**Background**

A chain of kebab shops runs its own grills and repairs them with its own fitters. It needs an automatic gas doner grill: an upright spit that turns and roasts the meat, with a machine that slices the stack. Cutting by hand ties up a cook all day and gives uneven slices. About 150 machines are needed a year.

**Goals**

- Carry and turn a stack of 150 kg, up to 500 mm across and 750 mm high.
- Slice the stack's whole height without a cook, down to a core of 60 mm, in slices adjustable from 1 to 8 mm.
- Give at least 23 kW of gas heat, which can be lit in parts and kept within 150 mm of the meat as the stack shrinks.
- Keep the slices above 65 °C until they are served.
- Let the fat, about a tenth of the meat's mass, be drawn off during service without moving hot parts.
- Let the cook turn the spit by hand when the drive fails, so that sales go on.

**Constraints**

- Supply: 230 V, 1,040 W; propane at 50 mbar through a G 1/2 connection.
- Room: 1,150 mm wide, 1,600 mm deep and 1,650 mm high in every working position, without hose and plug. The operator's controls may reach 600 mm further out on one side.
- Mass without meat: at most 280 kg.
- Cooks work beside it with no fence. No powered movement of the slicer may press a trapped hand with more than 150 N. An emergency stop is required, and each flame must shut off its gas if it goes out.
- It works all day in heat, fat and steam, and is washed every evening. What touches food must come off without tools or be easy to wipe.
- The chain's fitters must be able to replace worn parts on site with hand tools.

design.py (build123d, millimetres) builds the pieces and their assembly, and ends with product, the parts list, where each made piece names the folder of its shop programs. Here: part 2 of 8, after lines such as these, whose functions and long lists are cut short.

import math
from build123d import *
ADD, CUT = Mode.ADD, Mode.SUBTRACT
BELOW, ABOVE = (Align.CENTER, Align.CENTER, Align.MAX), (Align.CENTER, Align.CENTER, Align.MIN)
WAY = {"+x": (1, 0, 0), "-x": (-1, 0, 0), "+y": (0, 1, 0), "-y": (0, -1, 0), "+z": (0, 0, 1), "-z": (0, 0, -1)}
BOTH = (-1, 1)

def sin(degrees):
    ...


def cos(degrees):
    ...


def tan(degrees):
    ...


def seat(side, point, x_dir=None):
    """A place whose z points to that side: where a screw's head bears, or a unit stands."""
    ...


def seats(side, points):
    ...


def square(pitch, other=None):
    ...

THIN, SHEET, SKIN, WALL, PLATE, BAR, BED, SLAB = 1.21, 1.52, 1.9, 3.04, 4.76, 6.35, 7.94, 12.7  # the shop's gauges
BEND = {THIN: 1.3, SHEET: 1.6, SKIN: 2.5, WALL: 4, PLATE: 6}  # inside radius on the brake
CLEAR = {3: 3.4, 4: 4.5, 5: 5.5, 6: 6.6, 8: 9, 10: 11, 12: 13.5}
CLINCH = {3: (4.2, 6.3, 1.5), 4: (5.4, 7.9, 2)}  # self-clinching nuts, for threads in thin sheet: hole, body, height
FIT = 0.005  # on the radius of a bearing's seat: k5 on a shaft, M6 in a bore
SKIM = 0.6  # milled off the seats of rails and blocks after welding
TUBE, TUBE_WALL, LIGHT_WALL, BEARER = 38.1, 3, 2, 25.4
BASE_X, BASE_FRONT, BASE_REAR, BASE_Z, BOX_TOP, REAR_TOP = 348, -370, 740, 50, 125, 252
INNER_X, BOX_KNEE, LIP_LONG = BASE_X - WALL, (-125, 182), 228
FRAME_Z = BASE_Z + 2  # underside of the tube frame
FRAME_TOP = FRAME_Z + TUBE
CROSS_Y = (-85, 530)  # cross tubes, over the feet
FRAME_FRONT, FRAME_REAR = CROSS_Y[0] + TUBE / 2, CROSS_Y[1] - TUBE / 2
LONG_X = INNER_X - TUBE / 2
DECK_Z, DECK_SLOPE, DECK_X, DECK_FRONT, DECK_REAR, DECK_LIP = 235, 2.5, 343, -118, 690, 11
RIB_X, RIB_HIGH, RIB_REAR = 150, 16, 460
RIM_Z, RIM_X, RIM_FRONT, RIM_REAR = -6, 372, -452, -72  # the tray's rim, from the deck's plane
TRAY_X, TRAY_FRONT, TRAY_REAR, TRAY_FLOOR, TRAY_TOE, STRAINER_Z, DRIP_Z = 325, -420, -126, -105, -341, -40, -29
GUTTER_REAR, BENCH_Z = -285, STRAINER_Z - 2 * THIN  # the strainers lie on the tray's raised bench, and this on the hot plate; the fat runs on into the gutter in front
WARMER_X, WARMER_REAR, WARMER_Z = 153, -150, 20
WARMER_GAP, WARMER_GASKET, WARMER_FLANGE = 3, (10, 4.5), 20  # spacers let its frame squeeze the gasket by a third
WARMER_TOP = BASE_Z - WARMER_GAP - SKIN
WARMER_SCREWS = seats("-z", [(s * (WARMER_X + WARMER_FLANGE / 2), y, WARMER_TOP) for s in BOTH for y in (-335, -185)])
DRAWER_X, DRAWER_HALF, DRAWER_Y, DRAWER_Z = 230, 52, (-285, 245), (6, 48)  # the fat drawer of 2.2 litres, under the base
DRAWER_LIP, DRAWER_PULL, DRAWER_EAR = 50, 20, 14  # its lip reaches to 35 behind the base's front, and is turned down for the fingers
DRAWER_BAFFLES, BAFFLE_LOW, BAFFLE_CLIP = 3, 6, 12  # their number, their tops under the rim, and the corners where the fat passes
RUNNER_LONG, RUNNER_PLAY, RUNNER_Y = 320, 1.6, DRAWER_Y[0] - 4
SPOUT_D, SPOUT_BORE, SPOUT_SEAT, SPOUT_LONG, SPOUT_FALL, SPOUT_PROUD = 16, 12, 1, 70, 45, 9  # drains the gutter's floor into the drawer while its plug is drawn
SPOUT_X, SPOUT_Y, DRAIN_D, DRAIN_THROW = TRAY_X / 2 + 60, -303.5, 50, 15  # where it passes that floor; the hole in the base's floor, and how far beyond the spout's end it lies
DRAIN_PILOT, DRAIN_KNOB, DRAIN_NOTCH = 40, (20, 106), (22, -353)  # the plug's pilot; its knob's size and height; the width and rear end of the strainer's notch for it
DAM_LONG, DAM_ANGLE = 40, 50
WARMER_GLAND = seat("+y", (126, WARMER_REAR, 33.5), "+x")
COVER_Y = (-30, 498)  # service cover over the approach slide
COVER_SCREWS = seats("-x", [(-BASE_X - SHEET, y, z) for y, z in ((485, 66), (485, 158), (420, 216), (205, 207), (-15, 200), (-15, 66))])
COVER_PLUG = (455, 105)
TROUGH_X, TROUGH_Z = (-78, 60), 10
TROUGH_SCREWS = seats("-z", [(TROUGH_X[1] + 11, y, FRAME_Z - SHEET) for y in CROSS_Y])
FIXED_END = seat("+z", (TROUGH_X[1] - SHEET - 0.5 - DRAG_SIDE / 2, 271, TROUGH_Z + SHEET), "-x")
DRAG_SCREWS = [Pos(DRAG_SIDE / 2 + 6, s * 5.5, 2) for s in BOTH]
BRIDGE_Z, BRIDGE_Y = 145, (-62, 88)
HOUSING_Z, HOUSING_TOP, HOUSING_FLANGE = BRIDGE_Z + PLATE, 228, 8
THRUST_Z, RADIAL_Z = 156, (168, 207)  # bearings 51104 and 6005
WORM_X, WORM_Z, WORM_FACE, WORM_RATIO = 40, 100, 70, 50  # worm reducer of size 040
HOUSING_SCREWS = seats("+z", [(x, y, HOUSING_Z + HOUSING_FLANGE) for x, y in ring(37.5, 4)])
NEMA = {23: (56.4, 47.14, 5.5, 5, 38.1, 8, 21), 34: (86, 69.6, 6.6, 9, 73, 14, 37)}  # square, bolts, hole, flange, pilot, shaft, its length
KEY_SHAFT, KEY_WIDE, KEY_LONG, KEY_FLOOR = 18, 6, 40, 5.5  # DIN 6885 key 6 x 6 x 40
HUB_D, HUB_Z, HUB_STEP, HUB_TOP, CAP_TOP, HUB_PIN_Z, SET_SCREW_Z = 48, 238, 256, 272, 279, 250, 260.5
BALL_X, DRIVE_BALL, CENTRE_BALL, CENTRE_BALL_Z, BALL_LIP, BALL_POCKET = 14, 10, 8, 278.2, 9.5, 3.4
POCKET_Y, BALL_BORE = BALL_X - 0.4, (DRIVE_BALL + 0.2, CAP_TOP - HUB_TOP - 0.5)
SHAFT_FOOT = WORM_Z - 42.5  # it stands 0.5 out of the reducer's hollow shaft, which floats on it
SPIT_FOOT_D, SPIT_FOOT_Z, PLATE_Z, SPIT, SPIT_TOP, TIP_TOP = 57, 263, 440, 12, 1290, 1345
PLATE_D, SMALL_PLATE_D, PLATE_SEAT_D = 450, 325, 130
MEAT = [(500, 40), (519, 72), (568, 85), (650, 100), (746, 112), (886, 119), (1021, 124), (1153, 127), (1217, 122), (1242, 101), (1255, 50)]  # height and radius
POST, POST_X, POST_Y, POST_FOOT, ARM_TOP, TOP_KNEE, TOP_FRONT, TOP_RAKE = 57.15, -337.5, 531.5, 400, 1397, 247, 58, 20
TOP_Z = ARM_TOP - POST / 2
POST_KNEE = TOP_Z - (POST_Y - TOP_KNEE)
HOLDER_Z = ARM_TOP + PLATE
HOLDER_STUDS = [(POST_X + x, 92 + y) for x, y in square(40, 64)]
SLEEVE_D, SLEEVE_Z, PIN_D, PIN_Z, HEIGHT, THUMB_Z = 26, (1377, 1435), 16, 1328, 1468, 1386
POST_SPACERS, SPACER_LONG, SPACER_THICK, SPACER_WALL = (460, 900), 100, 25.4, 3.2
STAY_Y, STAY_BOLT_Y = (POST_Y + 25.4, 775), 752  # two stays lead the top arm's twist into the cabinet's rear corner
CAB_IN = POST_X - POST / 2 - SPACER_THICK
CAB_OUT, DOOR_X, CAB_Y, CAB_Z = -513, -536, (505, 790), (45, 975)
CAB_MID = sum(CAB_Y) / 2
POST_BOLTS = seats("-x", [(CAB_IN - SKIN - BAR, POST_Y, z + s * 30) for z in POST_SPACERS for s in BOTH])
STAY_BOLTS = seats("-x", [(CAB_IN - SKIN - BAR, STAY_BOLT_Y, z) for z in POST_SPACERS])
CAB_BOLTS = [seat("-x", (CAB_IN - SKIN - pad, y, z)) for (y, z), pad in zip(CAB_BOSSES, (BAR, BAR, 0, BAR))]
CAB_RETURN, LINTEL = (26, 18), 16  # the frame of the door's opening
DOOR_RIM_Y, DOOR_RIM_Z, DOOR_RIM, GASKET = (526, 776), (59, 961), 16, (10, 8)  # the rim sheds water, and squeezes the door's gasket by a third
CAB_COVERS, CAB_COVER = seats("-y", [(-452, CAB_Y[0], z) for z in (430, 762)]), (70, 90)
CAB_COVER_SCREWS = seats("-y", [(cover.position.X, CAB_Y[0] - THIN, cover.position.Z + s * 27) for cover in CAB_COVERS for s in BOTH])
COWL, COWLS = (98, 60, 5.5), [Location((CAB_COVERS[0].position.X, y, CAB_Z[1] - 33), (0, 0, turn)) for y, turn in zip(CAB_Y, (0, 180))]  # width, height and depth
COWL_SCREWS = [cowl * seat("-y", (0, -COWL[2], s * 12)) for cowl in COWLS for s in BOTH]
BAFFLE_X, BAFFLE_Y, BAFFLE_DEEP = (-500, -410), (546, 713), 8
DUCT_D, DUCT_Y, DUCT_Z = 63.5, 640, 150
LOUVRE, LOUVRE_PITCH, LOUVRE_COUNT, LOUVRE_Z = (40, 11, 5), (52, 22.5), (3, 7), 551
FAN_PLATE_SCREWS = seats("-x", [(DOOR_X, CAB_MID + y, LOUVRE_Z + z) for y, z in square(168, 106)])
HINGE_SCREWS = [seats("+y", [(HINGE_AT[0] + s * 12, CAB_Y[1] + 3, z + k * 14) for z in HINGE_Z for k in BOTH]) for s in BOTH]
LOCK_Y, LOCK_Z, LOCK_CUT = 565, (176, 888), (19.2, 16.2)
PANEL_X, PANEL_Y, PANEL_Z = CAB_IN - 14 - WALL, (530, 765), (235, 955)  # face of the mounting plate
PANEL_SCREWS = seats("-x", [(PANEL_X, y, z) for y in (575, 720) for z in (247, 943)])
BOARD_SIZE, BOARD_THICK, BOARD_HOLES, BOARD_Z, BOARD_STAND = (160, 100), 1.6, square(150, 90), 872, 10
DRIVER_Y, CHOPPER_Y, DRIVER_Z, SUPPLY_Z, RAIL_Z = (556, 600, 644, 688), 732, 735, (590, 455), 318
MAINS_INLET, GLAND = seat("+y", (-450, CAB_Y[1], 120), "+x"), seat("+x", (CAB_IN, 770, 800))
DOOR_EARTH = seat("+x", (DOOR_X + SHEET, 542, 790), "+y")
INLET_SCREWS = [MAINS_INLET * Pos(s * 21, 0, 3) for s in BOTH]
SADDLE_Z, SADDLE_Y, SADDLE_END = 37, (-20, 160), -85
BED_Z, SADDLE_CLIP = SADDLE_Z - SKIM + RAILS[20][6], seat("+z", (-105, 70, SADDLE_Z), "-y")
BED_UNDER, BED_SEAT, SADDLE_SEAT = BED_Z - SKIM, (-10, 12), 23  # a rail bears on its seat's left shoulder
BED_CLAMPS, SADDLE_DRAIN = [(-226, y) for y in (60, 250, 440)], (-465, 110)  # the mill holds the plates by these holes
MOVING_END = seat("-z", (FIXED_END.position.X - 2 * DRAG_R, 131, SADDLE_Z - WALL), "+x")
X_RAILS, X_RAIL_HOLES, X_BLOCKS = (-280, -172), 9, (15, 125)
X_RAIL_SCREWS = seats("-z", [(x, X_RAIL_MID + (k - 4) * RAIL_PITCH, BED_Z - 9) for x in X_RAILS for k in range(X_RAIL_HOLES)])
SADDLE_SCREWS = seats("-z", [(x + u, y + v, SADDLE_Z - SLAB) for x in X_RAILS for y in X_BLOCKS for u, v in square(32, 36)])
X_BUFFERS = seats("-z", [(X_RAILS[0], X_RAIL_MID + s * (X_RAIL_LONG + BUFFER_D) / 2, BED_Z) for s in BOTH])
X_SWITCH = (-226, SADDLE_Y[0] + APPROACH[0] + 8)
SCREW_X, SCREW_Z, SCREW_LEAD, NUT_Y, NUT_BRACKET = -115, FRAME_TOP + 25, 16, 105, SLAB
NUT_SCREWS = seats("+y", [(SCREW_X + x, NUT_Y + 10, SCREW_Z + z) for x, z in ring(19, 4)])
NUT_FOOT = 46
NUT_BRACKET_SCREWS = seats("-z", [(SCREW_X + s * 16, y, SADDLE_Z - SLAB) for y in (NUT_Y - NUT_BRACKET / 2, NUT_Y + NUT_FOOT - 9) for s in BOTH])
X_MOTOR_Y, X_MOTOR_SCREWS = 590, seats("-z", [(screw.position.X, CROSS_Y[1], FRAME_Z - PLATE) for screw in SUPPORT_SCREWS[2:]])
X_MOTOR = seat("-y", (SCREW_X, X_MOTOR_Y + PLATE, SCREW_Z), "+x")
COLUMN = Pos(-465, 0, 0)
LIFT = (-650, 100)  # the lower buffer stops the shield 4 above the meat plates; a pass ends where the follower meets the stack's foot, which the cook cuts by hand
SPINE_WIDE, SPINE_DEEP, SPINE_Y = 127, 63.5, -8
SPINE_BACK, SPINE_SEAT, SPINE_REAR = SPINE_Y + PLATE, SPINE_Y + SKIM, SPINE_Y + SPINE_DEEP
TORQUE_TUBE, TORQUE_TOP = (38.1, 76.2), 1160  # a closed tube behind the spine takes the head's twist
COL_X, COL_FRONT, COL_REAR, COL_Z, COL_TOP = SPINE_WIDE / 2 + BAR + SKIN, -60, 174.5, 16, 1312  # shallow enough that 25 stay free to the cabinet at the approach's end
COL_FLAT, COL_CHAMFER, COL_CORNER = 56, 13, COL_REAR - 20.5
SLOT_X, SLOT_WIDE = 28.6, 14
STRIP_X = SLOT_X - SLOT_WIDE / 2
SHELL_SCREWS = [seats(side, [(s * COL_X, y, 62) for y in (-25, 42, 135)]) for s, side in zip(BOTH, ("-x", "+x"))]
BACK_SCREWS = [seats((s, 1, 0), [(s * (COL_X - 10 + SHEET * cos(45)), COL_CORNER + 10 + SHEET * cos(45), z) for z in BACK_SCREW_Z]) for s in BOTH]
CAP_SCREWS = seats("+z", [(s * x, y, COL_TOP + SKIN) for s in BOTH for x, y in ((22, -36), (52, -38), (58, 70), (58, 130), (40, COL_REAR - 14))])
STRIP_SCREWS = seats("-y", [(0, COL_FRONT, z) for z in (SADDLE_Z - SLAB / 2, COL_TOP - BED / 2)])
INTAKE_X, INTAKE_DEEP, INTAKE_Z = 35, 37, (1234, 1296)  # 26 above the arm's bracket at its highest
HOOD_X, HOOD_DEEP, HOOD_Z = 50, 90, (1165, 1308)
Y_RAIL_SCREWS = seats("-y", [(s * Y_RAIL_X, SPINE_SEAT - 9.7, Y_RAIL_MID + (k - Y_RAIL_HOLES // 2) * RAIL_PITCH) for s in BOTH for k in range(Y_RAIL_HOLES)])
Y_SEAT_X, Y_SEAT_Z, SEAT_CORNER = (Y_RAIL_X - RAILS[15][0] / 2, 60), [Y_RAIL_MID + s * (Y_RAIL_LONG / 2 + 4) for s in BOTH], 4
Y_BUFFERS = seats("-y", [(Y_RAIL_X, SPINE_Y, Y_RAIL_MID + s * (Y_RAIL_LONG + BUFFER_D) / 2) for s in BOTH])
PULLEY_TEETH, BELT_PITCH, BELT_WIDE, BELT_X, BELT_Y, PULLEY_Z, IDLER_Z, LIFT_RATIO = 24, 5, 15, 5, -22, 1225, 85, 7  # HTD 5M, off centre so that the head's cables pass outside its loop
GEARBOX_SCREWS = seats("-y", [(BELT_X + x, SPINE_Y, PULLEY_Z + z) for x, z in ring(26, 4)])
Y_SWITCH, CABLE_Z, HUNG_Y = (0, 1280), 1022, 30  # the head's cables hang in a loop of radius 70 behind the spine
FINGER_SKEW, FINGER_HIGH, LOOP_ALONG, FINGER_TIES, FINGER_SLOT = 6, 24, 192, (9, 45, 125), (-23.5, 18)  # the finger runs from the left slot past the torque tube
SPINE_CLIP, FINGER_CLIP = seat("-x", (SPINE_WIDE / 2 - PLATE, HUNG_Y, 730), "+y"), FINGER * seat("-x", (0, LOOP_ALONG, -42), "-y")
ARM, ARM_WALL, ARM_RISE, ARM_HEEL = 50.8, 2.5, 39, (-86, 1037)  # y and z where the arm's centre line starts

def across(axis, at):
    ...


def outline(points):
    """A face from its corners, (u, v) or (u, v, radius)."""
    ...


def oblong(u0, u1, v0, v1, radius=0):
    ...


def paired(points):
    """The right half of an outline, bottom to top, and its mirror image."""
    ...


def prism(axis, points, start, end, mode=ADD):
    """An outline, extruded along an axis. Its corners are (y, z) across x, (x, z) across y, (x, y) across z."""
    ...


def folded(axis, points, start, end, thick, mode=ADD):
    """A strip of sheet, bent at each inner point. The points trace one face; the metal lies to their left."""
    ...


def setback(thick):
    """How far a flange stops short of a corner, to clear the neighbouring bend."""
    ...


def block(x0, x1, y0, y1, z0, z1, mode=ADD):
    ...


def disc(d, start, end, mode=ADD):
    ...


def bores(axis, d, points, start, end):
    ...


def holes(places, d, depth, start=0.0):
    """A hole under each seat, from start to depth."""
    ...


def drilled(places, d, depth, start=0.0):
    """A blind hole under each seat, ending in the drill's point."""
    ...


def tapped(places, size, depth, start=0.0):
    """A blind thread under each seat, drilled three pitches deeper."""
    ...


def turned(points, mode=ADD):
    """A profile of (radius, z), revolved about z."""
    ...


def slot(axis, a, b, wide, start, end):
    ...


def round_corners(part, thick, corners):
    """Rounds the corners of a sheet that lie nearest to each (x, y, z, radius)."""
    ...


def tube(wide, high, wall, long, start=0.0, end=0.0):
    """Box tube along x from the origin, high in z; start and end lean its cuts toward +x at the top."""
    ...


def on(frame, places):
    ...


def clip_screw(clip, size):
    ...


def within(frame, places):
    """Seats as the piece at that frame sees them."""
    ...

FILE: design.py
def make_bulkhead():  # keeps the tray's heat and fat from the drives
    with BuildPart() as p:
        prism("y", oblong(-INNER_X, INNER_X, FRAME_TOP - 20, 200), -SKIN, 0)
    return p.part


def make_bearer():
    with BuildPart() as p:
        tube(BEARER, BEARER, LIGHT_WALL, 2 * INNER_X)
        bores("z", 4.5, [(40, 0)], -BEARER, 0)
    return p.part


def make_bed(milled=True):  # carries the approach rails underneath
    with BuildPart() as p:
        prism("z", oblong(TUBE / 2 - LONG_X, X_RAILS[1] + 25, FRAME_FRONT, FRAME_REAR), BED_UNDER, BED_UNDER + BED)
        for x in X_RAILS * milled:
            block(x + BED_SEAT[0], x + BED_SEAT[1], FRAME_FRONT, FRAME_REAR, BED_UNDER, BED_Z, CUT)
        holes(X_RAIL_SCREWS, 5, 20)
        holes(X_BUFFERS, 6, 10, -SKIM)
        bores("z", 8.2, [X_SWITCH, *BED_CLAMPS], BED_UNDER, BED_UNDER + BED)
    return p.part


def make_bridge():  # carries the spit
    with BuildPart() as p:
        folded("x", [(BRIDGE_Y[0], BRIDGE_Z + 40), (BRIDGE_Y[0], BRIDGE_Z), (BRIDGE_Y[1], BRIDGE_Z), (BRIDGE_Y[1], BRIDGE_Z + 40)], -INNER_X, INNER_X, PLATE)
        disc(40.3, BRIDGE_Z, HOUSING_Z, CUT)
        holes(HOUSING_SCREWS, CLEAR[6], 20)
    return p.part


def make_approach_motor_bracket():
    with BuildPart() as p:
        folded("x", [(CROSS_Y[1] - 15, FRAME_Z - PLATE), (X_MOTOR_Y + PLATE, FRAME_Z - PLATE), (X_MOTOR_Y + PLATE, SCREW_Z + 32)], SCREW_X - 32, SCREW_X + 32, PLATE)
        holes([X_MOTOR], NEMA[23][4] + 0.3, 0, -PLATE)
        holes(motor_screws(X_MOTOR, 23), 5, 12)
        holes(X_MOTOR_SCREWS, CLEAR[6], PLATE)
    return p.part


def make_duct():  # cables from the cabinet into the base
    with BuildPart() as p:
        disc(DUCT_D, 0, -CAB_IN - INNER_X + 12)
        disc(DUCT_D - 2 * LIGHT_WALL, 0, 80, CUT)
    return p.part


def make_service_cover():
    with BuildPart() as p:
        prism("x", [(COVER_Y[0], BASE_Z, 3), (COVER_Y[1], BASE_Z, 3), (COVER_Y[1], 236, 3), (COVER_Y[0], 216, 3)], -BASE_X - SHEET, -BASE_X)
        holes(COVER_SCREWS, CLEAR[4], SHEET)
        bores("x", 14, [COVER_PLUG], -BASE_X - SHEET, -BASE_X)  # for a grease gun
    return p.part


def make_trough():
    """The column's drag chain lies in it."""
    with BuildPart() as p:
        folded("y", [(TROUGH_X[0], 30), (TROUGH_X[0], TROUGH_Z), (TROUGH_X[1], TROUGH_Z), (TROUGH_X[1], FRAME_Z - SHEET), (TROUGH_X[1] + 22, FRAME_Z - SHEET)], CROSS_Y[0] - 15, CROSS_Y[1] + 15, SHEET)
        holes(TROUGH_SCREWS, CLEAR[6], SHEET)
        holes(on(FIXED_END, DRAG_SCREWS), CLEAR[4], 4)
    return p.part


def make_warmer_box():
    """Its ends and its frame are welded on tight; the front stands up before the gasket."""
    with BuildPart() as p:
        folded("x", [(BASE_FRONT, BASE_Z), (BASE_FRONT, WARMER_Z), (WARMER_REAR, WARMER_Z), (WARMER_REAR, WARMER_TOP)], THIN - WARMER_X, WARMER_X - THIN, THIN)
        holes([WARMER_GLAND], 12.3, THIN)
    return p.part


def make_warmer_end():
    corner = BEND[THIN] + THIN
    with BuildPart() as p:
        prism("x", [(BASE_FRONT, WARMER_Z, corner), (WARMER_REAR, WARMER_Z, corner), (WARMER_REAR, WARMER_TOP), (BASE_FRONT, WARMER_TOP)], 0, THIN)
    return p.part


def gasket_outline(out):
    """So far outside the middle of the warmer's gasket."""
    return oblong(2 - WARMER_X - out, WARMER_X - 2 + out, BASE_FRONT + 11 - out, WARMER_REAR + out)


def make_warmer_frame():
    half, top = WARMER_X + WARMER_FLANGE, WARMER_TOP + SKIN
    with BuildPart() as p:
        prism("z", oblong(-half, half, BASE_FRONT + THIN, WARMER_REAR + 8, 3), WARMER_TOP, top)
        prism("z", [(x, y, 4) for x, y, _ in gasket_outline(-7)], WARMER_TOP, top, CUT)
        holes(WARMER_SCREWS, CLEAR[4], SKIN)
    return p.part


def make_warmer_gasket():
    (wide, thick), low = WARMER_GASKET, WARMER_TOP + SKIN
    with BuildPart() as p:
        prism("z", gasket_outline(wide / 2), low, low + thick)
        prism("z", gasket_outline(-wide / 2), low, low + thick, CUT)
    return p.part


# ================================================================ deck and trays, from the deck's plane
def make_deck():
    gap = setback(SHEET)
    with BuildPart() as p:
        folded("y", [(-DECK_X, DECK_LIP), (-DECK_X, -SHEET), (DECK_X, -SHEET), (DECK_X, DECK_LIP)], DECK_FRONT + gap, DECK_REAR - gap, SHEET)
        folded("x", [(DECK_FRONT - 22, DRIP_Z), (DECK_FRONT, -SHEET), (DECK_REAR, -SHEET), (DECK_REAR, DECK_LIP)], 4 - TRAY_X, TRAY_X - 4, SHEET)
        disc(64.4, -SHEET, 0, CUT)
    return p.part


def make_deck_rib():
    with BuildPart() as p:
        folded("z", [(14, DECK_FRONT + 24), (0, DECK_FRONT + 24), (0, RIB_REAR)], 0, RIB_HIGH, SHEET)
    return p.part


def make_deck_dam():  # turns the fat from a side wall toward the drip lip
    with BuildPart() as p:
        block(-DAM_LONG / 2, DAM_LONG / 2, -WALL / 2, WALL / 2, 0, DECK_LIP - 1)
    return p.part


def make_deck_strip():
    """Ties the ribs' rear ends, and dams the fat."""
    with BuildPart() as p:
        folded("x", [(RIB_REAR + SHEET, 0), (RIB_REAR + SHEET, RIB_HIGH + 3), (RIB_REAR - 18, RIB_HIGH + 7)], 5 - DECK_X, DECK_X - 5, SHEET)
    return p.part


def make_deck_collar():
    """Sheds the fat that drips from the spit's foot, and locates the deck on the spit's housing."""
    low, high = HOUSING_TOP - 6, DECK_Z + 11
    with BuildPart() as p:
        turned([(30, low), (32, low), (32, DECK_Z + 2), (34, DECK_Z + 2), (34, high - 3), (26.5, high), (25.5, high), (25.5, HOUSING_TOP + 1), (29.4, HOUSING_TOP + 1), (29.4, low + 0.6)])
    return p.part


def make_tray():
    along = (SPOUT_D / sin(SPOUT_FALL) + THIN / tan(SPOUT_FALL) - SPOUT_D) / 2
    with BuildPart() as p:
        folded("x", [(RIM_FRONT, RIM_Z - THIN), (TRAY_FRONT, RIM_Z - THIN), (TRAY_TOE, TRAY_FLOOR), (GUTTER_REAR, TRAY_FLOOR), (GUTTER_REAR, BENCH_Z), (TRAY_REAR, BENCH_Z), (TRAY_REAR, DRIP_Z - 4)], -TRAY_X, TRAY_X, THIN)
        slot("z", *[(SPOUT_X, SPOUT_Y + s * along) for s in BOTH], SPOUT_D + 0.1, TRAY_FLOOR, TRAY_FLOOR + THIN)  # the spout is welded tight in it
    return p.part


def make_spout():
    with BuildPart() as p:
        turned([(SPOUT_BORE / 2, -SPOUT_LONG), (SPOUT_D / 2, -SPOUT_LONG), (SPOUT_D / 2, 0), (SPOUT_BORE / 2 + SPOUT_SEAT, 0), (SPOUT_BORE / 2, -SPOUT_SEAT)])
    return p.part


def make_drain_plug():
    """Its cone shuts the spout, so the gutter stores 3.3 litres. Drawn by 15, it drains through its hollow pilot; it pulls right out for washing."""
    pilot, shank, (knob, high) = SPOUT_BORE / 2 - 0.05, SPOUT_BORE / 2 + SPOUT_SEAT, DRAIN_KNOB
    with BuildPart() as p:
        turned([(0, -DRAIN_PILOT), (pilot - 0.5, -DRAIN_PILOT), (pilot, 0.5 - DRAIN_PILOT), (pilot, pilot - shank), (shank, 0), (shank, high - 12), (knob / 2, high - 3), (knob / 2, high - 1), (knob / 2 - 1, high), (0, high)])
        disc(9, -DRAIN_PILOT, -3, CUT)
        bores("x", 8, [(0, -8)], -pilot, pilot)
    return p.part


def make_fat_drawer():  # its lip is turned down as the pull, and its ears meet the runners' ends
    (front, rear), (low, high), half = DRAWER_Y, DRAWER_Z, DRAWER_HALF - THIN
    with BuildPart() as p:
        folded("x", [(front - DRAWER_LIP + THIN, high - DRAWER_PULL), (front - DRAWER_LIP + THIN, high - THIN), (front, high - THIN), (front, low), (rear, low), (rear, high)], -half, half, THIN)
        prism("z", oblong(-DRAWER_HALF - 4, DRAWER_HALF + 4, RUNNER_Y - DRAWER_EAR, RUNNER_Y), high - THIN, high)
        round_corners(p, THIN, [corner for s in BOTH for corner in ((s * (DRAWER_HALF + 4), RUNNER_Y - DRAWER_EAR, high, 3), (s * half, front - DRAWER_LIP, high - DRAWER_PULL, 5))])
    return p.part


def make_drawer_side():
    (front, rear), (low, high), corner = DRAWER_Y, DRAWER_Z, BEND[THIN] + THIN
    with BuildPart() as p:
        prism("x", [(front, low, corner), (rear, low, corner), (rear, high), (front, high)], 0, THIN)
    return p.part


def make_drawer_baffle():  # keeps the fat from slopping along the drawer as it is carried
    half, low, high = DRAWER_HALF - THIN, DRAWER_Z[0] + THIN, DRAWER_Z[1] - BAFFLE_LOW
    with BuildPart() as p:
        prism("y", paired([(half - BAFFLE_CLIP, low), (half, low + BAFFLE_CLIP), (half, high)]), -THIN / 2, THIN / 2)
    return p.part


def make_drawer_runner():
    side, low = DRAWER_HALF + RUNNER_PLAY + SHEET, DRAWER_Z[0] - SHEET
    with BuildPart() as p:
        folded("y", [(side - 14, low), (side, low), (side, BASE_Z)], -RUNNER_LONG / 2, RUNNER_LONG / 2, SHEET)
    return p.part


def make_tray_stop():
    with BuildPart() as p:
        prism("z", oblong(-25, 25, 0, 14, 2), 0, WALL)
    return p.part


def make_tray_end(side=1):
    with BuildPart() as p:
        folded("y", [(TRAY_X + THIN, TRAY_FLOOR), (TRAY_X + THIN, RIM_Z - THIN), (RIM_X, RIM_Z - THIN), (RIM_X, RIM_Z - 12)], RIM_FRONT, RIM_REAR, THIN)
        prism("x", [(RIM_FRONT, RIM_Z - 8), (TRAY_FRONT + 2, RIM_Z - 8), (TRAY_TOE - 1, TRAY_FLOOR), (RIM_FRONT, TRAY_FLOOR)], TRAY_X, TRAY_X + THIN, CUT)
        block(TRAY_X, INNER_X + 1, TRAY_REAR + 4, RIM_REAR, TRAY_FLOOR, 0, CUT)
        if side < 0:
            mirror(about=Plane.YZ, mode=Mode.REPLACE)
    return p.part


def make_strainer():
    """Half of the false floor that the slices lie on; its front edge rests on the tray's slope, and the fat runs through there into the gutter."""
    half, low, slope = TRAY_X / 2 - 1, STRAINER_Z - THIN, math.degrees(math.atan2(RIM_Z - THIN - TRAY_FLOOR, TRAY_TOE - TRAY_FRONT))
    front = TRAY_FRONT + (RIM_Z - THIN - low) / tan(slope) + THIN / sin(slope)
    with BuildPart() as p:
        prism("z", oblong(-half, half, front, TRAY_REAR - 4, 3), low, STRAINER_Z)
        bores("z", 4.5, [(k * 20, front + 10) for k in range(-7, 8) if k], low, STRAINER_Z)
        bores("z", 22, [(0, front + 3)], low, STRAINER_Z)  # for a finger
        slot("z", *[(SPOUT_X - TRAY_X / 2, y - DRAIN_NOTCH[0] / 2) for y in (front, DRAIN_NOTCH[1])], DRAIN_NOTCH[0], low, STRAINER_Z)  # for the drain plug; the gutter's level is seen through it
    return p.part


def make_front_flare():
    with BuildPart() as p:
        folded("x", [(RIM_FRONT - 46, 20), (RIM_FRONT + 2, RIM_Z), (RIM_FRONT + 20, RIM_Z)], -345, 338, THIN)
        round_corners(p, THIN, [(-345, RIM_FRONT - 46, 20, 20), (338, RIM_FRONT - 46, 20, 48)])
    return p.part


def make_side_flare():
    root, tip = (TRAY_X + 6, DECK_LIP + 1), (TRAY_X + 62, 29)
    heel = [a + (b - a) / 10 for a, b in zip(root, tip)]
    with BuildPart() as p:
        folded("y", [(root[0], RIM_Z), root, tip], RIM_FRONT + 22, TRAY_REAR, THIN)
        folded("y", [heel, tip], TRAY_REAR, 50, THIN)  # it passes over the deck's lip
        round_corners(p, THIN, [(tip[0], RIM_FRONT + 22, tip[1], 50), (tip[0], 50, tip[1], 28), (heel[0], 50, heel[1], 15)])
    return p.part


# ================================================================ spit
def make_spit_housing():
    with BuildPart() as p:
        turned([(11, BRIDGE_Z + 0.5), (19.5, BRIDGE_Z + 0.5), (20, BRIDGE_Z + 1), (20, HOUSING_Z), (46, HOUSING_Z), (46, HOUSING_Z + HOUSING_FLANGE), (29, HOUSING_Z + HOUSING_FLANGE), (29, HOUSING_TOP - 1), (28, HOUSING_TOP),
                (24.2, HOUSING_TOP), (23.5 - FIT, HOUSING_TOP - 1.2), (23.5 - FIT, RADIAL_Z[0]), (20, RADIAL_Z[0]), (17.6, RADIAL_Z[0] - 2.4), (17.6, THRUST_Z), (11, THRUST_Z)])
        holes(HOUSING_SCREWS, CLEAR[6], HOUSING_FLANGE)
    return p.part


def make_bearing_spacer():
    with BuildPart() as p:
        long = RADIAL_Z[1] - RADIAL_Z[0] - 12
        turned([(21, 0), (23, 0), (23.4, 0.4), (23.4, long - 0.4), (23, long), (21, long)])
    return p.part

def make_spit_shaft():
    foot, top = SHAFT_FOOT, HUB_Z + 20
    with BuildPart() as p:
        turned([(0, foot), (8.3, foot), (8.98, foot + 0.7), (8.98, HOUSING_Z), (10 + FIT, HOUSING_Z + 2), (10 + FIT, THRUST_Z + 10), (15, THRUST_Z + 10), (15, RADIAL_Z[0]), (12.5 + FIT, RADIAL_Z[0]),
                (12.5 + FIT, HUB_Z - 0.5), (12, HUB_Z), (7.98, HUB_Z), (7.98, top - 0.7), (7.3, top), (0, top)])
        slot("x", *[(0, WORM_Z + s * (KEY_LONG - KEY_WIDE) / 2) for s in BOTH], KEY_WIDE, KEY_FLOOR, KEY_SHAFT)
        bores("y", 5, [(0, HUB_PIN_Z)], -10, 10)
        tapped([seat("-z", (0, 0, foot))], 6, 14)
    return p.part


def make_hub():
    with BuildPart() as p:
        r = HUB_D / 2
        turned([(8.6, HUB_Z), (r - 1, HUB_Z), (r, HUB_Z + 1), (r, HUB_STEP), (19.95, HUB_STEP), (19.95, HUB_TOP - 0.6), (19.35, HUB_TOP), (0, HUB_TOP), (0, HUB_Z + 21), (8, HUB_Z + 21), (8, HUB_Z + 0.6)])
        bores("y", 5, [(0, HUB_PIN_Z)], -r, r)
        drilled([seat((0, s, 0), (0, s * 19.95, SET_SCREW_Z)) for s in BOTH], 4.2, 3.7)  # the cap's set screws carry the torque in these
        for s in BOTH:  # a quarter turn of the cap drops the drive balls into these cones, to turn the spit by hand; turned back, it rolls them out again
            with Locations((0, s * POCKET_Y, HUB_TOP)):
                Cone(0, BALL_POCKET * tan(59), BALL_POCKET, align=BELOW, mode=CUT)
    return p.part


def make_hub_cap():
    """Keeps the drive balls under a lip; the centre ball is pressed in."""
    r, pocket, floor, balls = HUB_D / 2, CENTRE_BALL / 2 - 0.015, CENTRE_BALL_Z - CENTRE_BALL / 2, [(s * BALL_X, 0) for s in BOTH]
    with BuildPart() as p:
        turned([(20.5, HUB_STEP + 0.2), (r, HUB_STEP + 0.2), (r, CAP_TOP - 1.5), (r - 1.5, CAP_TOP), (pocket, CAP_TOP), (pocket, floor), (0, floor), (0, HUB_TOP), (20, HUB_TOP), (20, HUB_STEP + 0.7)])
        bores("z", BALL_LIP, balls, HUB_TOP, CAP_TOP)
        drilled(seats("-z", [(*at, HUB_TOP) for at in balls]), *BALL_BORE)
        bores("y", 4, [(0, SET_SCREW_Z)], -r, r)
    return p.part


GROOVE_Z, GROOVE_X = CAP_TOP + 1, 17  # the foot's V-groove sits on both drive balls
GROOVE_DEEP = HUB_TOP + DRIVE_BALL / 2 * (1 + math.sqrt(2)) - GROOVE_Z


def make_spit_foot():
    r = SPIT_FOOT_D / 2
    with BuildPart() as p:
        turned([(r - 1.5, SPIT_FOOT_Z), (r - 0.5, SPIT_FOOT_Z), (r, SPIT_FOOT_Z + 0.5), (r, PLATE_Z - 1), (r - 1, PLATE_Z), (12.5, PLATE_Z), (8.6, PLATE_Z - 4), (8.6, PLATE_Z - 25), (0, PLATE_Z - 25), (0, GROOVE_Z),
                (24.2, GROOVE_Z), (24.2, SPIT_FOOT_Z + 5)])
        prism("x", [(-GROOVE_DEEP, GROOVE_Z), (GROOVE_DEEP, GROOVE_Z), (0, GROOVE_Z + GROOVE_DEEP)], -GROOVE_X, GROOVE_X, CUT)
        for s in BOTH:
            revolve(across("x", s * GROOVE_X) * outline([(0, GROOVE_Z), (-s * GROOVE_DEEP, GROOVE_Z), (0, GROOVE_Z + GROOVE_DEEP)]), Axis((s * GROOVE_X, 0, 0), WAY["+z"]), 180, mode=CUT)
    return p.part


def make_plate_seat():  # spreads the stack's weight under the meat plates
    with BuildPart() as p:
        disc(PLATE_SEAT_D, PLATE_Z - BAR, PLATE_Z)
        disc(SPIT_FOOT_D + 0.3, PLATE_Z - BAR, PLATE_Z, CUT)
    return p.part


def make_spit_bar():
    with BuildPart() as p:
        prism("z", oblong(-SPIT / 2, SPIT / 2, -SPIT / 2, SPIT / 2), PLATE_Z - 25, SPIT_TOP)
        bores("y", 4.5, [(0, SPIT_TOP - 12)], -SPIT, SPIT)  # to hang it up by
    return p.part


def make_spit_tip():
    with BuildPart() as p:
        turned([(0, SPIT_TOP), (5, SPIT_TOP), (5.95, SPIT_TOP + 1), (5.95, PIN_Z - 4), (4.95, PIN_Z - 2), (4.95, TIP_TOP - 5), (2, TIP_TOP), (0, TIP_TOP)])
    return p.part


def make_meat_plate(d):
    half = SPIT / 2 + 0.2
    with BuildPart() as p:
        disc(d, 0, WALL)
        mouth = 14 if d == PLATE_D else half
        prism("z", [(-half, -half), (d / 2 - 70, -half), (d / 2, -mouth), (d / 2, mouth), (d / 2 - 70, half), (-half, half)] if d == PLATE_D else oblong(-half, d / 2, -half, half), 0, WALL, CUT)
        bores("z", 6.6, [(12 - d / 2, 0)], 0, WALL)
    return p.part


def make_meat():
    """The stack that the robot works on, in layers."""
    levels = [MEAT[0][0] + k * (MEAT[-1][0] - MEAT[0][0]) / 36 for k in range(37)]
    radii = [next(r0 + (r1 - r0) * (z - z0) / (z1 - z0) for (z0, r0), (z1, r1) in zip(MEAT, MEAT[1:]) if z <= z1 + 0.01) for z in levels]
    layers = [Wire.make_polygon([((r + 3 * sin(137 * k + 211 * j * j)) * cos(18 * j), (r + 3 * sin(137 * k + 211 * j * j)) * sin(18 * j), z) for j in range(20)]) for k, (z, r) in enumerate(zip(levels, radii))]
    rings = [layer.vertices() for layer in layers]
    skin = [Face(Wire.make_polygon(corners)) for a, b in zip(rings, rings[1:]) for j in range(20) for corners in ((a[j - 1], a[j], b[j]), (a[j - 1], b[j], b[j - 1]))]
    with BuildPart() as p:
        add(Solid(Shell([*skin, Face(layers[0]), Face(layers[-1])])))
        block(-SPIT / 2, SPIT / 2, -SPIT / 2, SPIT / 2, 0, HEIGHT, CUT)
    return p.part


# ================================================================ top arm and holder
POST_LINE = [(POST_Y, POST_FOOT), (POST_Y, POST_KNEE), (TOP_KNEE, TOP_Z), (TOP_FRONT, TOP_Z)]
TOP_ARM = [seat((0, b[1] - a[1], a[0] - b[0]), (POST_X, *a), (0, b[0] - a[0], b[1] - a[1])) for a, b in zip(POST_LINE, POST_LINE[1:])]


def make_top_arm_member(k):
    """0 the post, 1 the slope, 2 the level part."""
    with BuildPart() as p:
        tube(POST, POST, LIGHT_WALL, math.dist(POST_LINE[k], POST_LINE[k + 1]), (0, -22.5, -22.5)[k], (22.5, 22.5, TOP_RAKE)[k])
    return p.part


def make_top_arm_cap():
    with BuildPart() as p:
        prism("x", oblong(-POST / 2, POST / 2, 1 - POST / 2 / cos(TOP_RAKE), POST / 2 / cos(TOP_RAKE) - 1, 3), 0, SKIN)
    return p.part


def make_post_spacer():
    with BuildPart() as p:
        tube(ARM, SPACER_THICK, SPACER_WALL, SPACER_LONG)
        bores("z", CLEAR[8], [(SPACER_LONG / 2 + s * 30, 0) for s in BOTH], 0, SPACER_THICK)
    return p.part


def make_post_stay():
    with BuildPart() as p:
        tube(ARM, SPACER_THICK, SPACER_WALL, STAY_Y[1] - STAY_Y[0])
        bores("z", CLEAR[8], [(STAY_BOLT_Y - STAY_Y[0], 0)], 0, SPACER_THICK)
    return p.part


def make_holder_pad():
    with BuildPart() as p:
        prism("z", oblong(POST_X - 32, POST_X + 32, 48, 138, 3), ARM_TOP, ARM_TOP + PLATE)
    return p.part


def make_holder_plate():
    with BuildPart() as p:
        prism("z", [(POST_X - 36, 42, 6), (POST_X + 45, 42, 40), (-8, -24, 20), (48, -14, 8), (48, 12, 8), (POST_X + 40, 142, 30), (POST_X - 36, 142, 6)], HOLDER_Z, HOLDER_Z + BAR)
        disc(SLEEVE_D + 0.2, HOLDER_Z, HOLDER_Z + BAR, CUT)
        bores("z", 10.5, HOLDER_STUDS, HOLDER_Z, HOLDER_Z + BAR)  # wide, to set the pin over the hub
    return p.part


def make_holder_sleeve():
    (low, high), r, bore = SLEEVE_Z, SLEEVE_D / 2, PIN_D / 2
    with BuildPart() as p:
        turned([(bore + 0.6, low), (r - 0.6, low), (r, low + 0.6), (r, high - 0.6), (r - 0.6, high), (bore + 0.6, high), (bore, high - 0.6), (bore, low + 0.6)])
        bores("x", 5, [(0, THUMB_Z)], 0, r)
    return p.part


def make_holder_pin():
    r = PIN_D / 2 - 0.05
    with BuildPart() as p:
        turned([(r - 0.5, PIN_Z), (r, PIN_Z + 0.5), (r, HEIGHT - 18), (10, HEIGHT - 18), (14, HEIGHT - 4), (14, HEIGHT - 1), (13, HEIGHT), (0, HEIGHT), (0, TIP_TOP + 3.4), (5.9, TIP_TOP + 3.4), (5.9, TIP_TOP + 2.8), (6, TIP_TOP + 2.8), (6, PIN_Z)])
    return p.part


# ================================================================ cabinet
def on_panel(y, z):
    return seat("-x", (PANEL_X, y, z), "-y")


BOARD = on_panel(CAB_MID, BOARD_Z) * Pos(0, 0, BOARD_STAND)
BOARD_POSTS = [on_panel(CAB_MID, BOARD_Z) * Pos(x, y) for x, y in BOARD_HOLES]
DRIVERS = [on_panel(y, DRIVER_Z) for y in (*DRIVER_Y, CHOPPER_Y)]
DRIVER_SCREWS = [place * Pos(0, s * 55, 3) for place in DRIVERS for s in BOTH]
DRIVE_SUPPLY, LOGIC_SUPPLY, WARMER_RELAY, DIN_RAIL = on_panel(CAB_MID, SUPPLY_Z[0]), on_panel(605, SUPPLY_Z[1]), on_panel(725, SUPPLY_Z[1]), on_panel(CAB_MID, RAIL_Z)
DRIVE_SUPPLY_SCREWS = [DRIVE_SUPPLY * seat("-z", (x, y, -WALL)) for x, y in square(150, 50)]
LOGIC_SUPPLY_SCREWS = [LOGIC_SUPPLY * seat("-z", (x, y, -WALL)) for x, y in square(105, 77)]
RELAY_SCREWS = [WARMER_RELAY * Pos(0, s * 23.8, 3) for s in BOTH]
DIN_SCREWS = [DIN_RAIL * Pos(s * 105, 0, 1) for s in BOTH]
DOOR_FAN = seat("+x", (DOOR_X + SHEET + PLATE, CAB_MID, LOUVRE_Z), "+y")
LOCKS = [seat("-x", (DOOR_X, LOCK_Y, z), "-y") for z in LOCK_Z]


def make_cabinet_wall():
    front, rear = CAB_Y
    with BuildPart() as p:
        folded("z", [(CAB_OUT, front + CAB_RETURN[0]), (CAB_OUT, front), (CAB_IN, front), (CAB_IN, rear), (CAB_OUT, rear), (CAB_OUT, rear - CAB_RETURN[1])], CAB_Z[0] + SKIN, CAB_Z[1] - SKIN, SKIN)
        holes(POST_BOLTS + STAY_BOLTS + CAB_BOLTS, CLEAR[8], SKIN + BAR)
        holes(CAB_COVERS, 25, SKIN)  # spare cable entries
        holes(CAB_COVER_SCREWS, CLINCH[4][0], 6)
        holes(COWL_SCREWS, CLINCH[4][0], COWL[2] + SKIN)
        slot("y", (COWLS[0].position.X - 16, COWLS[0].position.Z), (COWLS[0].position.X + 16, COWLS[0].position.Z), 8, front, rear)  # warm air leaves behind the cowls
        holes(PANEL_SCREWS, 7.1, 20)  # self-clinching standoffs
        holes(HINGE_SCREWS[1], CLINCH[4][0], 6)
        holes([GLAND], 16.3, SKIN)
        holes(INLET_SCREWS, CLINCH[3][0], 6)
        prism("y", oblong(MAINS_INLET.position.X - 16.2, MAINS_INLET.position.X + 16.2, MAINS_INLET.position.Z - 12.4, MAINS_INLET.position.Z + 12.4, 2), rear - SKIN, rear, CUT)  # IEC 60320 C20
        bores("x", DUCT_D + 1.5, [(DUCT_Y, DUCT_Z)], CAB_IN - SKIN, CAB_IN)
    return p.part


def make_cabinet_roof():
    with BuildPart() as p:
        prism("z", oblong(CAB_OUT, CAB_IN, *CAB_Y, BEND[SKIN] + SKIN), CAB_Z[1] - SKIN, CAB_Z[1])
    return p.part


def make_cabinet_floor():
    with BuildPart() as p:
        prism("z", oblong(CAB_OUT, CAB_IN, *CAB_Y, BEND[SKIN] + SKIN), CAB_Z[0], CAB_Z[0] + SKIN)
        for y in range(BAFFLE_Y[0] + 12, BAFFLE_Y[1] - 10, 12):  # the cooling air leaves here
            slot("z", (BAFFLE_X[0] + 10, y), (BAFFLE_X[1] - 10, y), 4, CAB_Z[0], CAB_Z[0] + SKIN)
    return p.part


def make_doubler():  # leads the top arm's load past the cabinet's thin wall
    with BuildPart() as p:
        prism("x", oblong(POST_Y - 21, POST_Y + 21, CAB_Z[0] + 10, POST_SPACERS[1] + 46, 3), CAB_IN - SKIN - BAR, CAB_IN - SKIN)
        holes(POST_BOLTS + CAB_BOLTS[:2], CLEAR[8], BAR)
    return p.part


def make_corner_pad():  # leads a bolt's load into the cabinet's rear corner
    with BuildPart() as p:
        prism("x", oblong(STAY_BOLT_Y - 17, CAB_Y[1] - setback(SKIN), -25, 25, 3), CAB_IN - SKIN - BAR, CAB_IN - SKIN)
        bores("x", CLEAR[8], [(STAY_BOLT_Y, 0)], CAB_IN - SKIN - BAR, CAB_IN - SKIN)
    return p.part


def make_lintel():  # closes the frame of the door's opening, above and below
    with BuildPart() as p:
        block(CAB_OUT, CAB_OUT + SKIN, CAB_Y[0] + CAB_RETURN[0], CAB_Y[1] - CAB_RETURN[1], 0, LINTEL)
    return p.part


def make_long_rim():
    with BuildPart() as p:
        block(CAB_OUT - DOOR_RIM, CAB_OUT, -SKIN / 2, SKIN / 2, DOOR_RIM_Z[0] + SKIN / 2, DOOR_RIM_Z[1] - SKIN / 2)
    return p.part


def make_short_rim():
    with BuildPart() as p:
        block(CAB_OUT - DOOR_RIM, CAB_OUT, DOOR_RIM_Y[0] - SKIN / 2, DOOR_RIM_Y[1] + SKIN / 2, -SKIN / 2, SKIN / 2)
    return p.part


def make_cabinet_cover():
    """Blanks a spare cable entry in the cabinet's front."""
    with BuildPart() as p:
        prism("y", oblong(-CAB_COVER[0] / 2, CAB_COVER[0] / 2, -CAB_COVER[1] / 2, CAB_COVER[1] / 2, 4), -THIN, 0)
        holes(within(Pos(CAB_COVERS[0].position), CAB_COVER_SCREWS[:2]), CLEAR[4], THIN)
    return p.part


def make_cowl():
    """Covers a vent under the cabinet's roof; it is open at its two ends."""
    wide, high, deep = COWL
    with BuildPart() as p:
        folded("x", [(0, high / 2), (-deep, high / 2), (-deep, -high / 2), (0, -high / 2)], -wide / 2, wide / 2, THIN)
        holes(within(COWLS[0], COWL_SCREWS[:2]), CLEAR[4], THIN)
    return p.part


def make_baffle():
    """Keeps splashes from the slots in the cabinet's floor."""
    (left, right), low = BAFFLE_X, CAB_Z[0] - BAFFLE_DEEP
    with BuildPart() as p:
        folded("y", [(left, CAB_Z[0]), (left, low), (right, low), (right, CAB_Z[0])], *BAFFLE_Y, THIN)
    return p.part


def louvre_places():
    return [(CAB_MID + (i - (LOUVRE_COUNT[0] - 1) / 2) * LOUVRE_PITCH[0], LOUVRE_Z + (j - (LOUVRE_COUNT[1] - 1) / 2) * LOUVRE_PITCH[1]) for i in range(LOUVRE_COUNT[0]) for j in range(LOUVRE_COUNT[1])]


def make_door(louvred=True):
    (front, rear), (low, high), gap, edge = CAB_Y, CAB_Z, setback(SHEET), CAB_OUT - 1
    long, wide, rise = LOUVRE
    with BuildPart() as p:
        folded("z", [(edge, rear), (DOOR_X, rear), (DOOR_X, front), (edge, front)], low + gap, high - gap, SHEET)
        folded("y", [(edge, high), (DOOR_X, high), (DOOR_X, low), (edge, low)], front + gap, rear - gap, SHEET)
        holes(FAN_PLATE_SCREWS, CLEAR[4], SHEET)
        holes(HINGE_SCREWS[0], CLEAR[4], 6)
        holes([DOOR_EARTH], CLEAR[6], SHEET)
        for z in LOCK_Z:
            prism("x", oblong(LOCK_Y - LOCK_CUT[0] / 2, LOCK_Y + LOCK_CUT[0] / 2, z - LOCK_CUT[1] / 2, z + LOCK_CUT[1] / 2, 6), DOOR_X, DOOR_X + SHEET, CUT)
        for y, z in louvre_places() if louvred else []:
            for x, mode in ((DOOR_X, ADD), (DOOR_X + SHEET, CUT)):  # the hood, then its hollow
                foot = [(x, y + a * long / 2, z + b * wide / 2) for a, b in ((-1, -1), (1, -1), (1, 1), (-1, 1))]
                lip = [(x - rise, y + s * (long / 2 - rise), z - wide / 2) for s in BOTH]
                sides = [foot, (foot[0], foot[1], lip[1], lip[0]), (foot[1], foot[2], lip[1]), (foot[2], foot[3], lip[0], lip[1]), (foot[3], foot[0], lip[0])]
                add(Solid(Shell([Face(Wire.make_polygon(side)) for side in sides])).fix(), mode=mode)
    return p.part


def make_fan_plate():
    with BuildPart() as p:
        prism("x", oblong(CAB_MID - 93, CAB_MID + 93, LOUVRE_Z - 78, LOUVRE_Z + 78, 5), DOOR_X + SHEET, DOOR_X + SHEET + PLATE)
        holes([DOOR_FAN], 115, PLATE)
        holes(FAN_PLATE_SCREWS, 4, 8)
        holes([DOOR_FAN * Pos(x, y) for x, y in square(105)], 4, PLATE)
    return p.part


def make_mounting_plate():
    with BuildPart() as p:
        prism("x", oblong(*PANEL_Y, *PANEL_Z, 5), PANEL_X, PANEL_X + WALL)
        holes(PANEL_SCREWS, CLEAR[5], WALL)
        holes(BOARD_POSTS, 3, WALL)
        holes(DRIVER_SCREWS + RELAY_SCREWS + DIN_SCREWS, CLINCH[4][0], 8)
        holes(DRIVE_SUPPLY_SCREWS, CLEAR[4], WALL)
        holes(LOGIC_SUPPLY_SCREWS, CLEAR[3], WALL)
    return p.part


def make_main_board():
    with BuildPart() as p:
        prism("z", oblong(-BOARD_SIZE[0] / 2, BOARD_SIZE[0] / 2, -BOARD_SIZE[1] / 2, BOARD_SIZE[1] / 2), 0, BOARD_THICK)
        bores("z", 3.2, BOARD_HOLES, 0, BOARD_THICK)
    return p.part


# ================================================================ column; x from its middle
def make_saddle(milled=True):  # runs under the base, and carries the column
    inner, left = COL_X - SKIN, COLUMN.position.X
    with BuildPart() as p:
        prism("z", [(left - inner, COL_FRONT + COL_CHAMFER + 2), (left - COL_FLAT + 2, COL_FRONT + SKIN), (left + COL_FLAT - 2, COL_FRONT + SKIN), (left + inner, COL_FRONT + COL_CHAMFER + 2), (left + inner, SADDLE_Y[0]),
                    (SADDLE_END, SADDLE_Y[0], 8), (SADDLE_END, COL_CORNER - 4, 8), (left + inner, COL_CORNER - 4), (left + inner, COL_CORNER - 2), (left + inner - 19, COL_CORNER + 17), (left - inner + 19, COL_CORNER + 17),
                    (left - inner, COL_CORNER - 2)], SADDLE_Z - SLAB, SADDLE_Z)
        for x in X_RAILS * milled:
            block(x - SADDLE_SEAT, x + SADDLE_SEAT, *SADDLE_Y, SADDLE_Z - SKIM, SADDLE_Z, CUT)
        bores("z", 8, [SADDLE_DRAIN], SADDLE_Z - SLAB, SADDLE_Z)
        holes(SADDLE_SCREWS, CLEAR[5], SLAB)
        holes(NUT_BRACKET_SCREWS, CLEAR[6], SLAB)
        holes([clip_screw(SADDLE_CLIP, 17)], 5, SLAB + 2)
        tapped([COLUMN * STRIP_SCREWS[0]], 4, 9, SKIN)
    return p.part


def make_chain_lug():  # takes the drag chain's moving end along
    x, y, _ = MOVING_END.position
    with BuildPart() as p:
        prism("z", [(SADDLE_END, y - 13), (x + 25, y - 13, 3), (x + 25, y + 13, 3), (SADDLE_END, y + 13)], SADDLE_Z - WALL, SADDLE_Z)
        holes(on(MOVING_END, DRAG_SCREWS), 4, 6)
    return p.part


def make_nut_bracket():
    with BuildPart() as p:
        prism("y", [(SCREW_X - 26, SADDLE_Z), (SCREW_X + 26, SADDLE_Z), (SCREW_X + 26, SCREW_Z + 23, 10), (SCREW_X - 26, SCREW_Z + 23, 10)], NUT_Y - NUT_BRACKET, NUT_Y)
        bores("y", 28.6, [(SCREW_X, SCREW_Z)], NUT_Y - NUT_BRACKET, NUT_Y)
        holes([place * Pos(0, 0, -10) for place in NUT_SCREWS], 5, NUT_BRACKET)
        tapped(NUT_BRACKET_SCREWS[:2], 6, SLAB + 14, SLAB)
    return p.part


def make_nut_bracket_foot():  # takes the moment of the screw's thrust
    with BuildPart() as p:
        prism("z", oblong(SCREW_X - 26, SCREW_X + 26, NUT_Y, NUT_Y + NUT_FOOT), SADDLE_Z, SADDLE_Z + SLAB)
        holes(NUT_BRACKET_SCREWS[2:], 6, 2 * SLAB)
    return p.part


def make_spine(milled=True):
    half, rear, (way_x, way_wide) = SPINE_WIDE / 2, SPINE_REAR, FINGER_SLOT
    with BuildPart() as p:
        folded("z", [(-half, rear), (-half, SPINE_Y), (half, SPINE_Y), (half, rear)], SADDLE_Z, COL_TOP - BED, PLATE)
        for s in BOTH * milled:  # the rails bear on the inner shoulders
            prism("y", oblong(*sorted(s * x for x in Y_SEAT_X), *Y_SEAT_Z, SEAT_CORNER), SPINE_Y, SPINE_SEAT, CUT)
        holes(Y_RAIL_SCREWS, 4, 17)
        holes(Y_BUFFERS, CLEAR[6], PLATE)
        holes(GEARBOX_SCREWS, CLEAR[5], PLATE)
        holes([clip_screw(SPINE_CLIP, 13)], 5, 8)
        bores("y", 40.2, [(BELT_X, PULLEY_Z)], SPINE_Y, SPINE_BACK)
        bores("y", 8.2, [Y_SWITCH], SPINE_Y, SPINE_BACK)
        slot("y", (BELT_X, IDLER_Z - 5), (BELT_X, IDLER_Z + 5), 10.5, SPINE_Y, SPINE_BACK)  # to tension the belt
        slot("y", (way_x, CABLE_Z - FINGER_HIGH / 2 + LIFT[0]), (way_x, CABLE_Z + FINGER_HIGH / 2 + LIFT[1]), way_wide, SPINE_Y, SPINE_BACK)  # for the carriage's finger and the head's cable
    return p.part


def make_torque_tube():
    with BuildPart() as p:
        tube(*TORQUE_TUBE, LIGHT_WALL, TORQUE_TOP - SADDLE_Z)
        bores("z", 4.5, [(20, 0)], 0, TORQUE_TUBE[1])  # vent for welding
    return p.part


def make_spine_tie():  # caps the torque tube, and ties both of the spine's flanges to it
    half, inner, rear = SPINE_WIDE / 2, SPINE_WIDE / 2 - PLATE, SPINE_REAR + TORQUE_TUBE[1]
    with BuildPart() as p:
        prism("z", [(-inner, SPINE_BACK + 7), (inner, SPINE_BACK + 7), (inner, SPINE_REAR + 10, 3), (TORQUE_TUBE[0] - half, rear, 3), (-half, rear, 3), (-half, SPINE_REAR), (-inner, SPINE_REAR)], TORQUE_TOP, TORQUE_TOP + PLATE)
    return p.part


def make_cleat():  # braces the spine on the saddle
    with BuildPart() as p:
        prism("x", [(-42, SADDLE_Z), (60, SADDLE_Z), (60, SADDLE_Z + 13, 4), (98, SADDLE_Z + 13, 4), (98, SADDLE_Z), (150, SADDLE_Z), (150, 78), (45, 130), (SPINE_Y + 8, 130), (-42, 78)], SPINE_WIDE / 2, SPINE_WIDE / 2 + BAR)
        holes(SHELL_SCREWS[1], 5, 10)
    return p.part


def column_outline(inset):
    return [(COL_FLAT - inset / 2, COL_FRONT + inset), (COL_X - inset, COL_FRONT + COL_CHAMFER + inset / 2), (COL_X - inset, COL_CORNER - inset / 2), (COL_X - 20.5 - inset / 2, COL_REAR - inset)]


def make_column_head():
    front, *others = column_outline(SKIN)
    with BuildPart() as p:
        prism("z", paired([(14, front[1]), (14, -46, 2), (43, -46, 2), (43, front[1]), (*front, 8), *[(*corner, 8) for corner in others]]), COL_TOP - BED, COL_TOP)
        prism("z", oblong(-42, 42, 70, COL_REAR - 30, 10), COL_TOP - BED, COL_TOP, CUT)
        holes(CAP_SCREWS, 4, 12)
        tapped(STRIP_SCREWS[1:], 4, 9, SKIN)
    return p.part


def make_column_cap():
    with BuildPart() as p:
        prism("z", paired([(*corner, 3) for corner in column_outline(0)]), COL_TOP, COL_TOP + SKIN)
        holes(CAP_SCREWS, CLEAR[4], SKIN)
    return p.part

def make_column_shell(side):
    with BuildPart() as p:
        folded("z", [(SLOT_X + SLOT_WIDE / 2, COL_FRONT), (COL_FLAT, COL_FRONT), (COL_X, COL_FRONT + COL_CHAMFER), (COL_X, COL_CORNER), (COL_X - 18, COL_CORNER + 18)], COL_Z, COL_TOP, SKIN)
        holes(SHELL_SCREWS[1], CLEAR[5], SKIN)
        holes(BACK_SCREWS[1], CLINCH[4][0], 5)
        if side > 0:  # the saddle and the cables pass under it
            block(COL_X - SKIN, COL_X, SADDLE_Y[0] - 1, COL_CORNER - 3, COL_Z, SADDLE_Z + 13, CUT)
        else:
            mirror(about=Plane.YZ, mode=Mode.REPLACE)
    return p.part


def make_column_back():
    corner = COL_X + COL_CORNER - COL_REAR
    with BuildPart() as p:
        folded("z", [(2 - COL_X, COL_CORNER + 2), (-corner, COL_REAR), (corner, COL_REAR), (COL_X - 2, COL_CORNER + 2)], COL_Z, COL_TOP, SHEET)
        holes(BACK_SCREWS[0] + BACK_SCREWS[1], CLEAR[4], SHEET)
        prism("y", oblong(-42, 42, HOOD_Z[0] + 4, HOOD_Z[1] - 25, 5), COL_REAR, COL_REAR + SHEET, CUT)
    return p.part


def make_middle_strip():
    with BuildPart() as p:
        prism("y", oblong(-STRIP_X, STRIP_X, COL_Z, COL_TOP), COL_FRONT, COL_FRONT + SKIN)
        holes(STRIP_SCREWS, CLEAR[4], SKIN)
        for z in range(INTAKE_Z[0] + 12, INTAKE_Z[1] - 20, 12):
            slot("y", (-9, z), (9, z), 5, COL_FRONT, COL_FRONT + SKIN)
    return p.part


def make_slot_lip():
    """Rubber profile beside a slot; x from the slot's middle."""
    y, long = COL_FRONT + SKIN, (COL_TOP - BED - SADDLE_Z) / 2 - 2
    with BuildPart() as p:
        prism("z", [(3.6, y), (13, y), (13, y + 1.5), (5.1, y + 1.5), (5.1, y + 10), (3.6, y + 10)], -long, long)
    return p.part
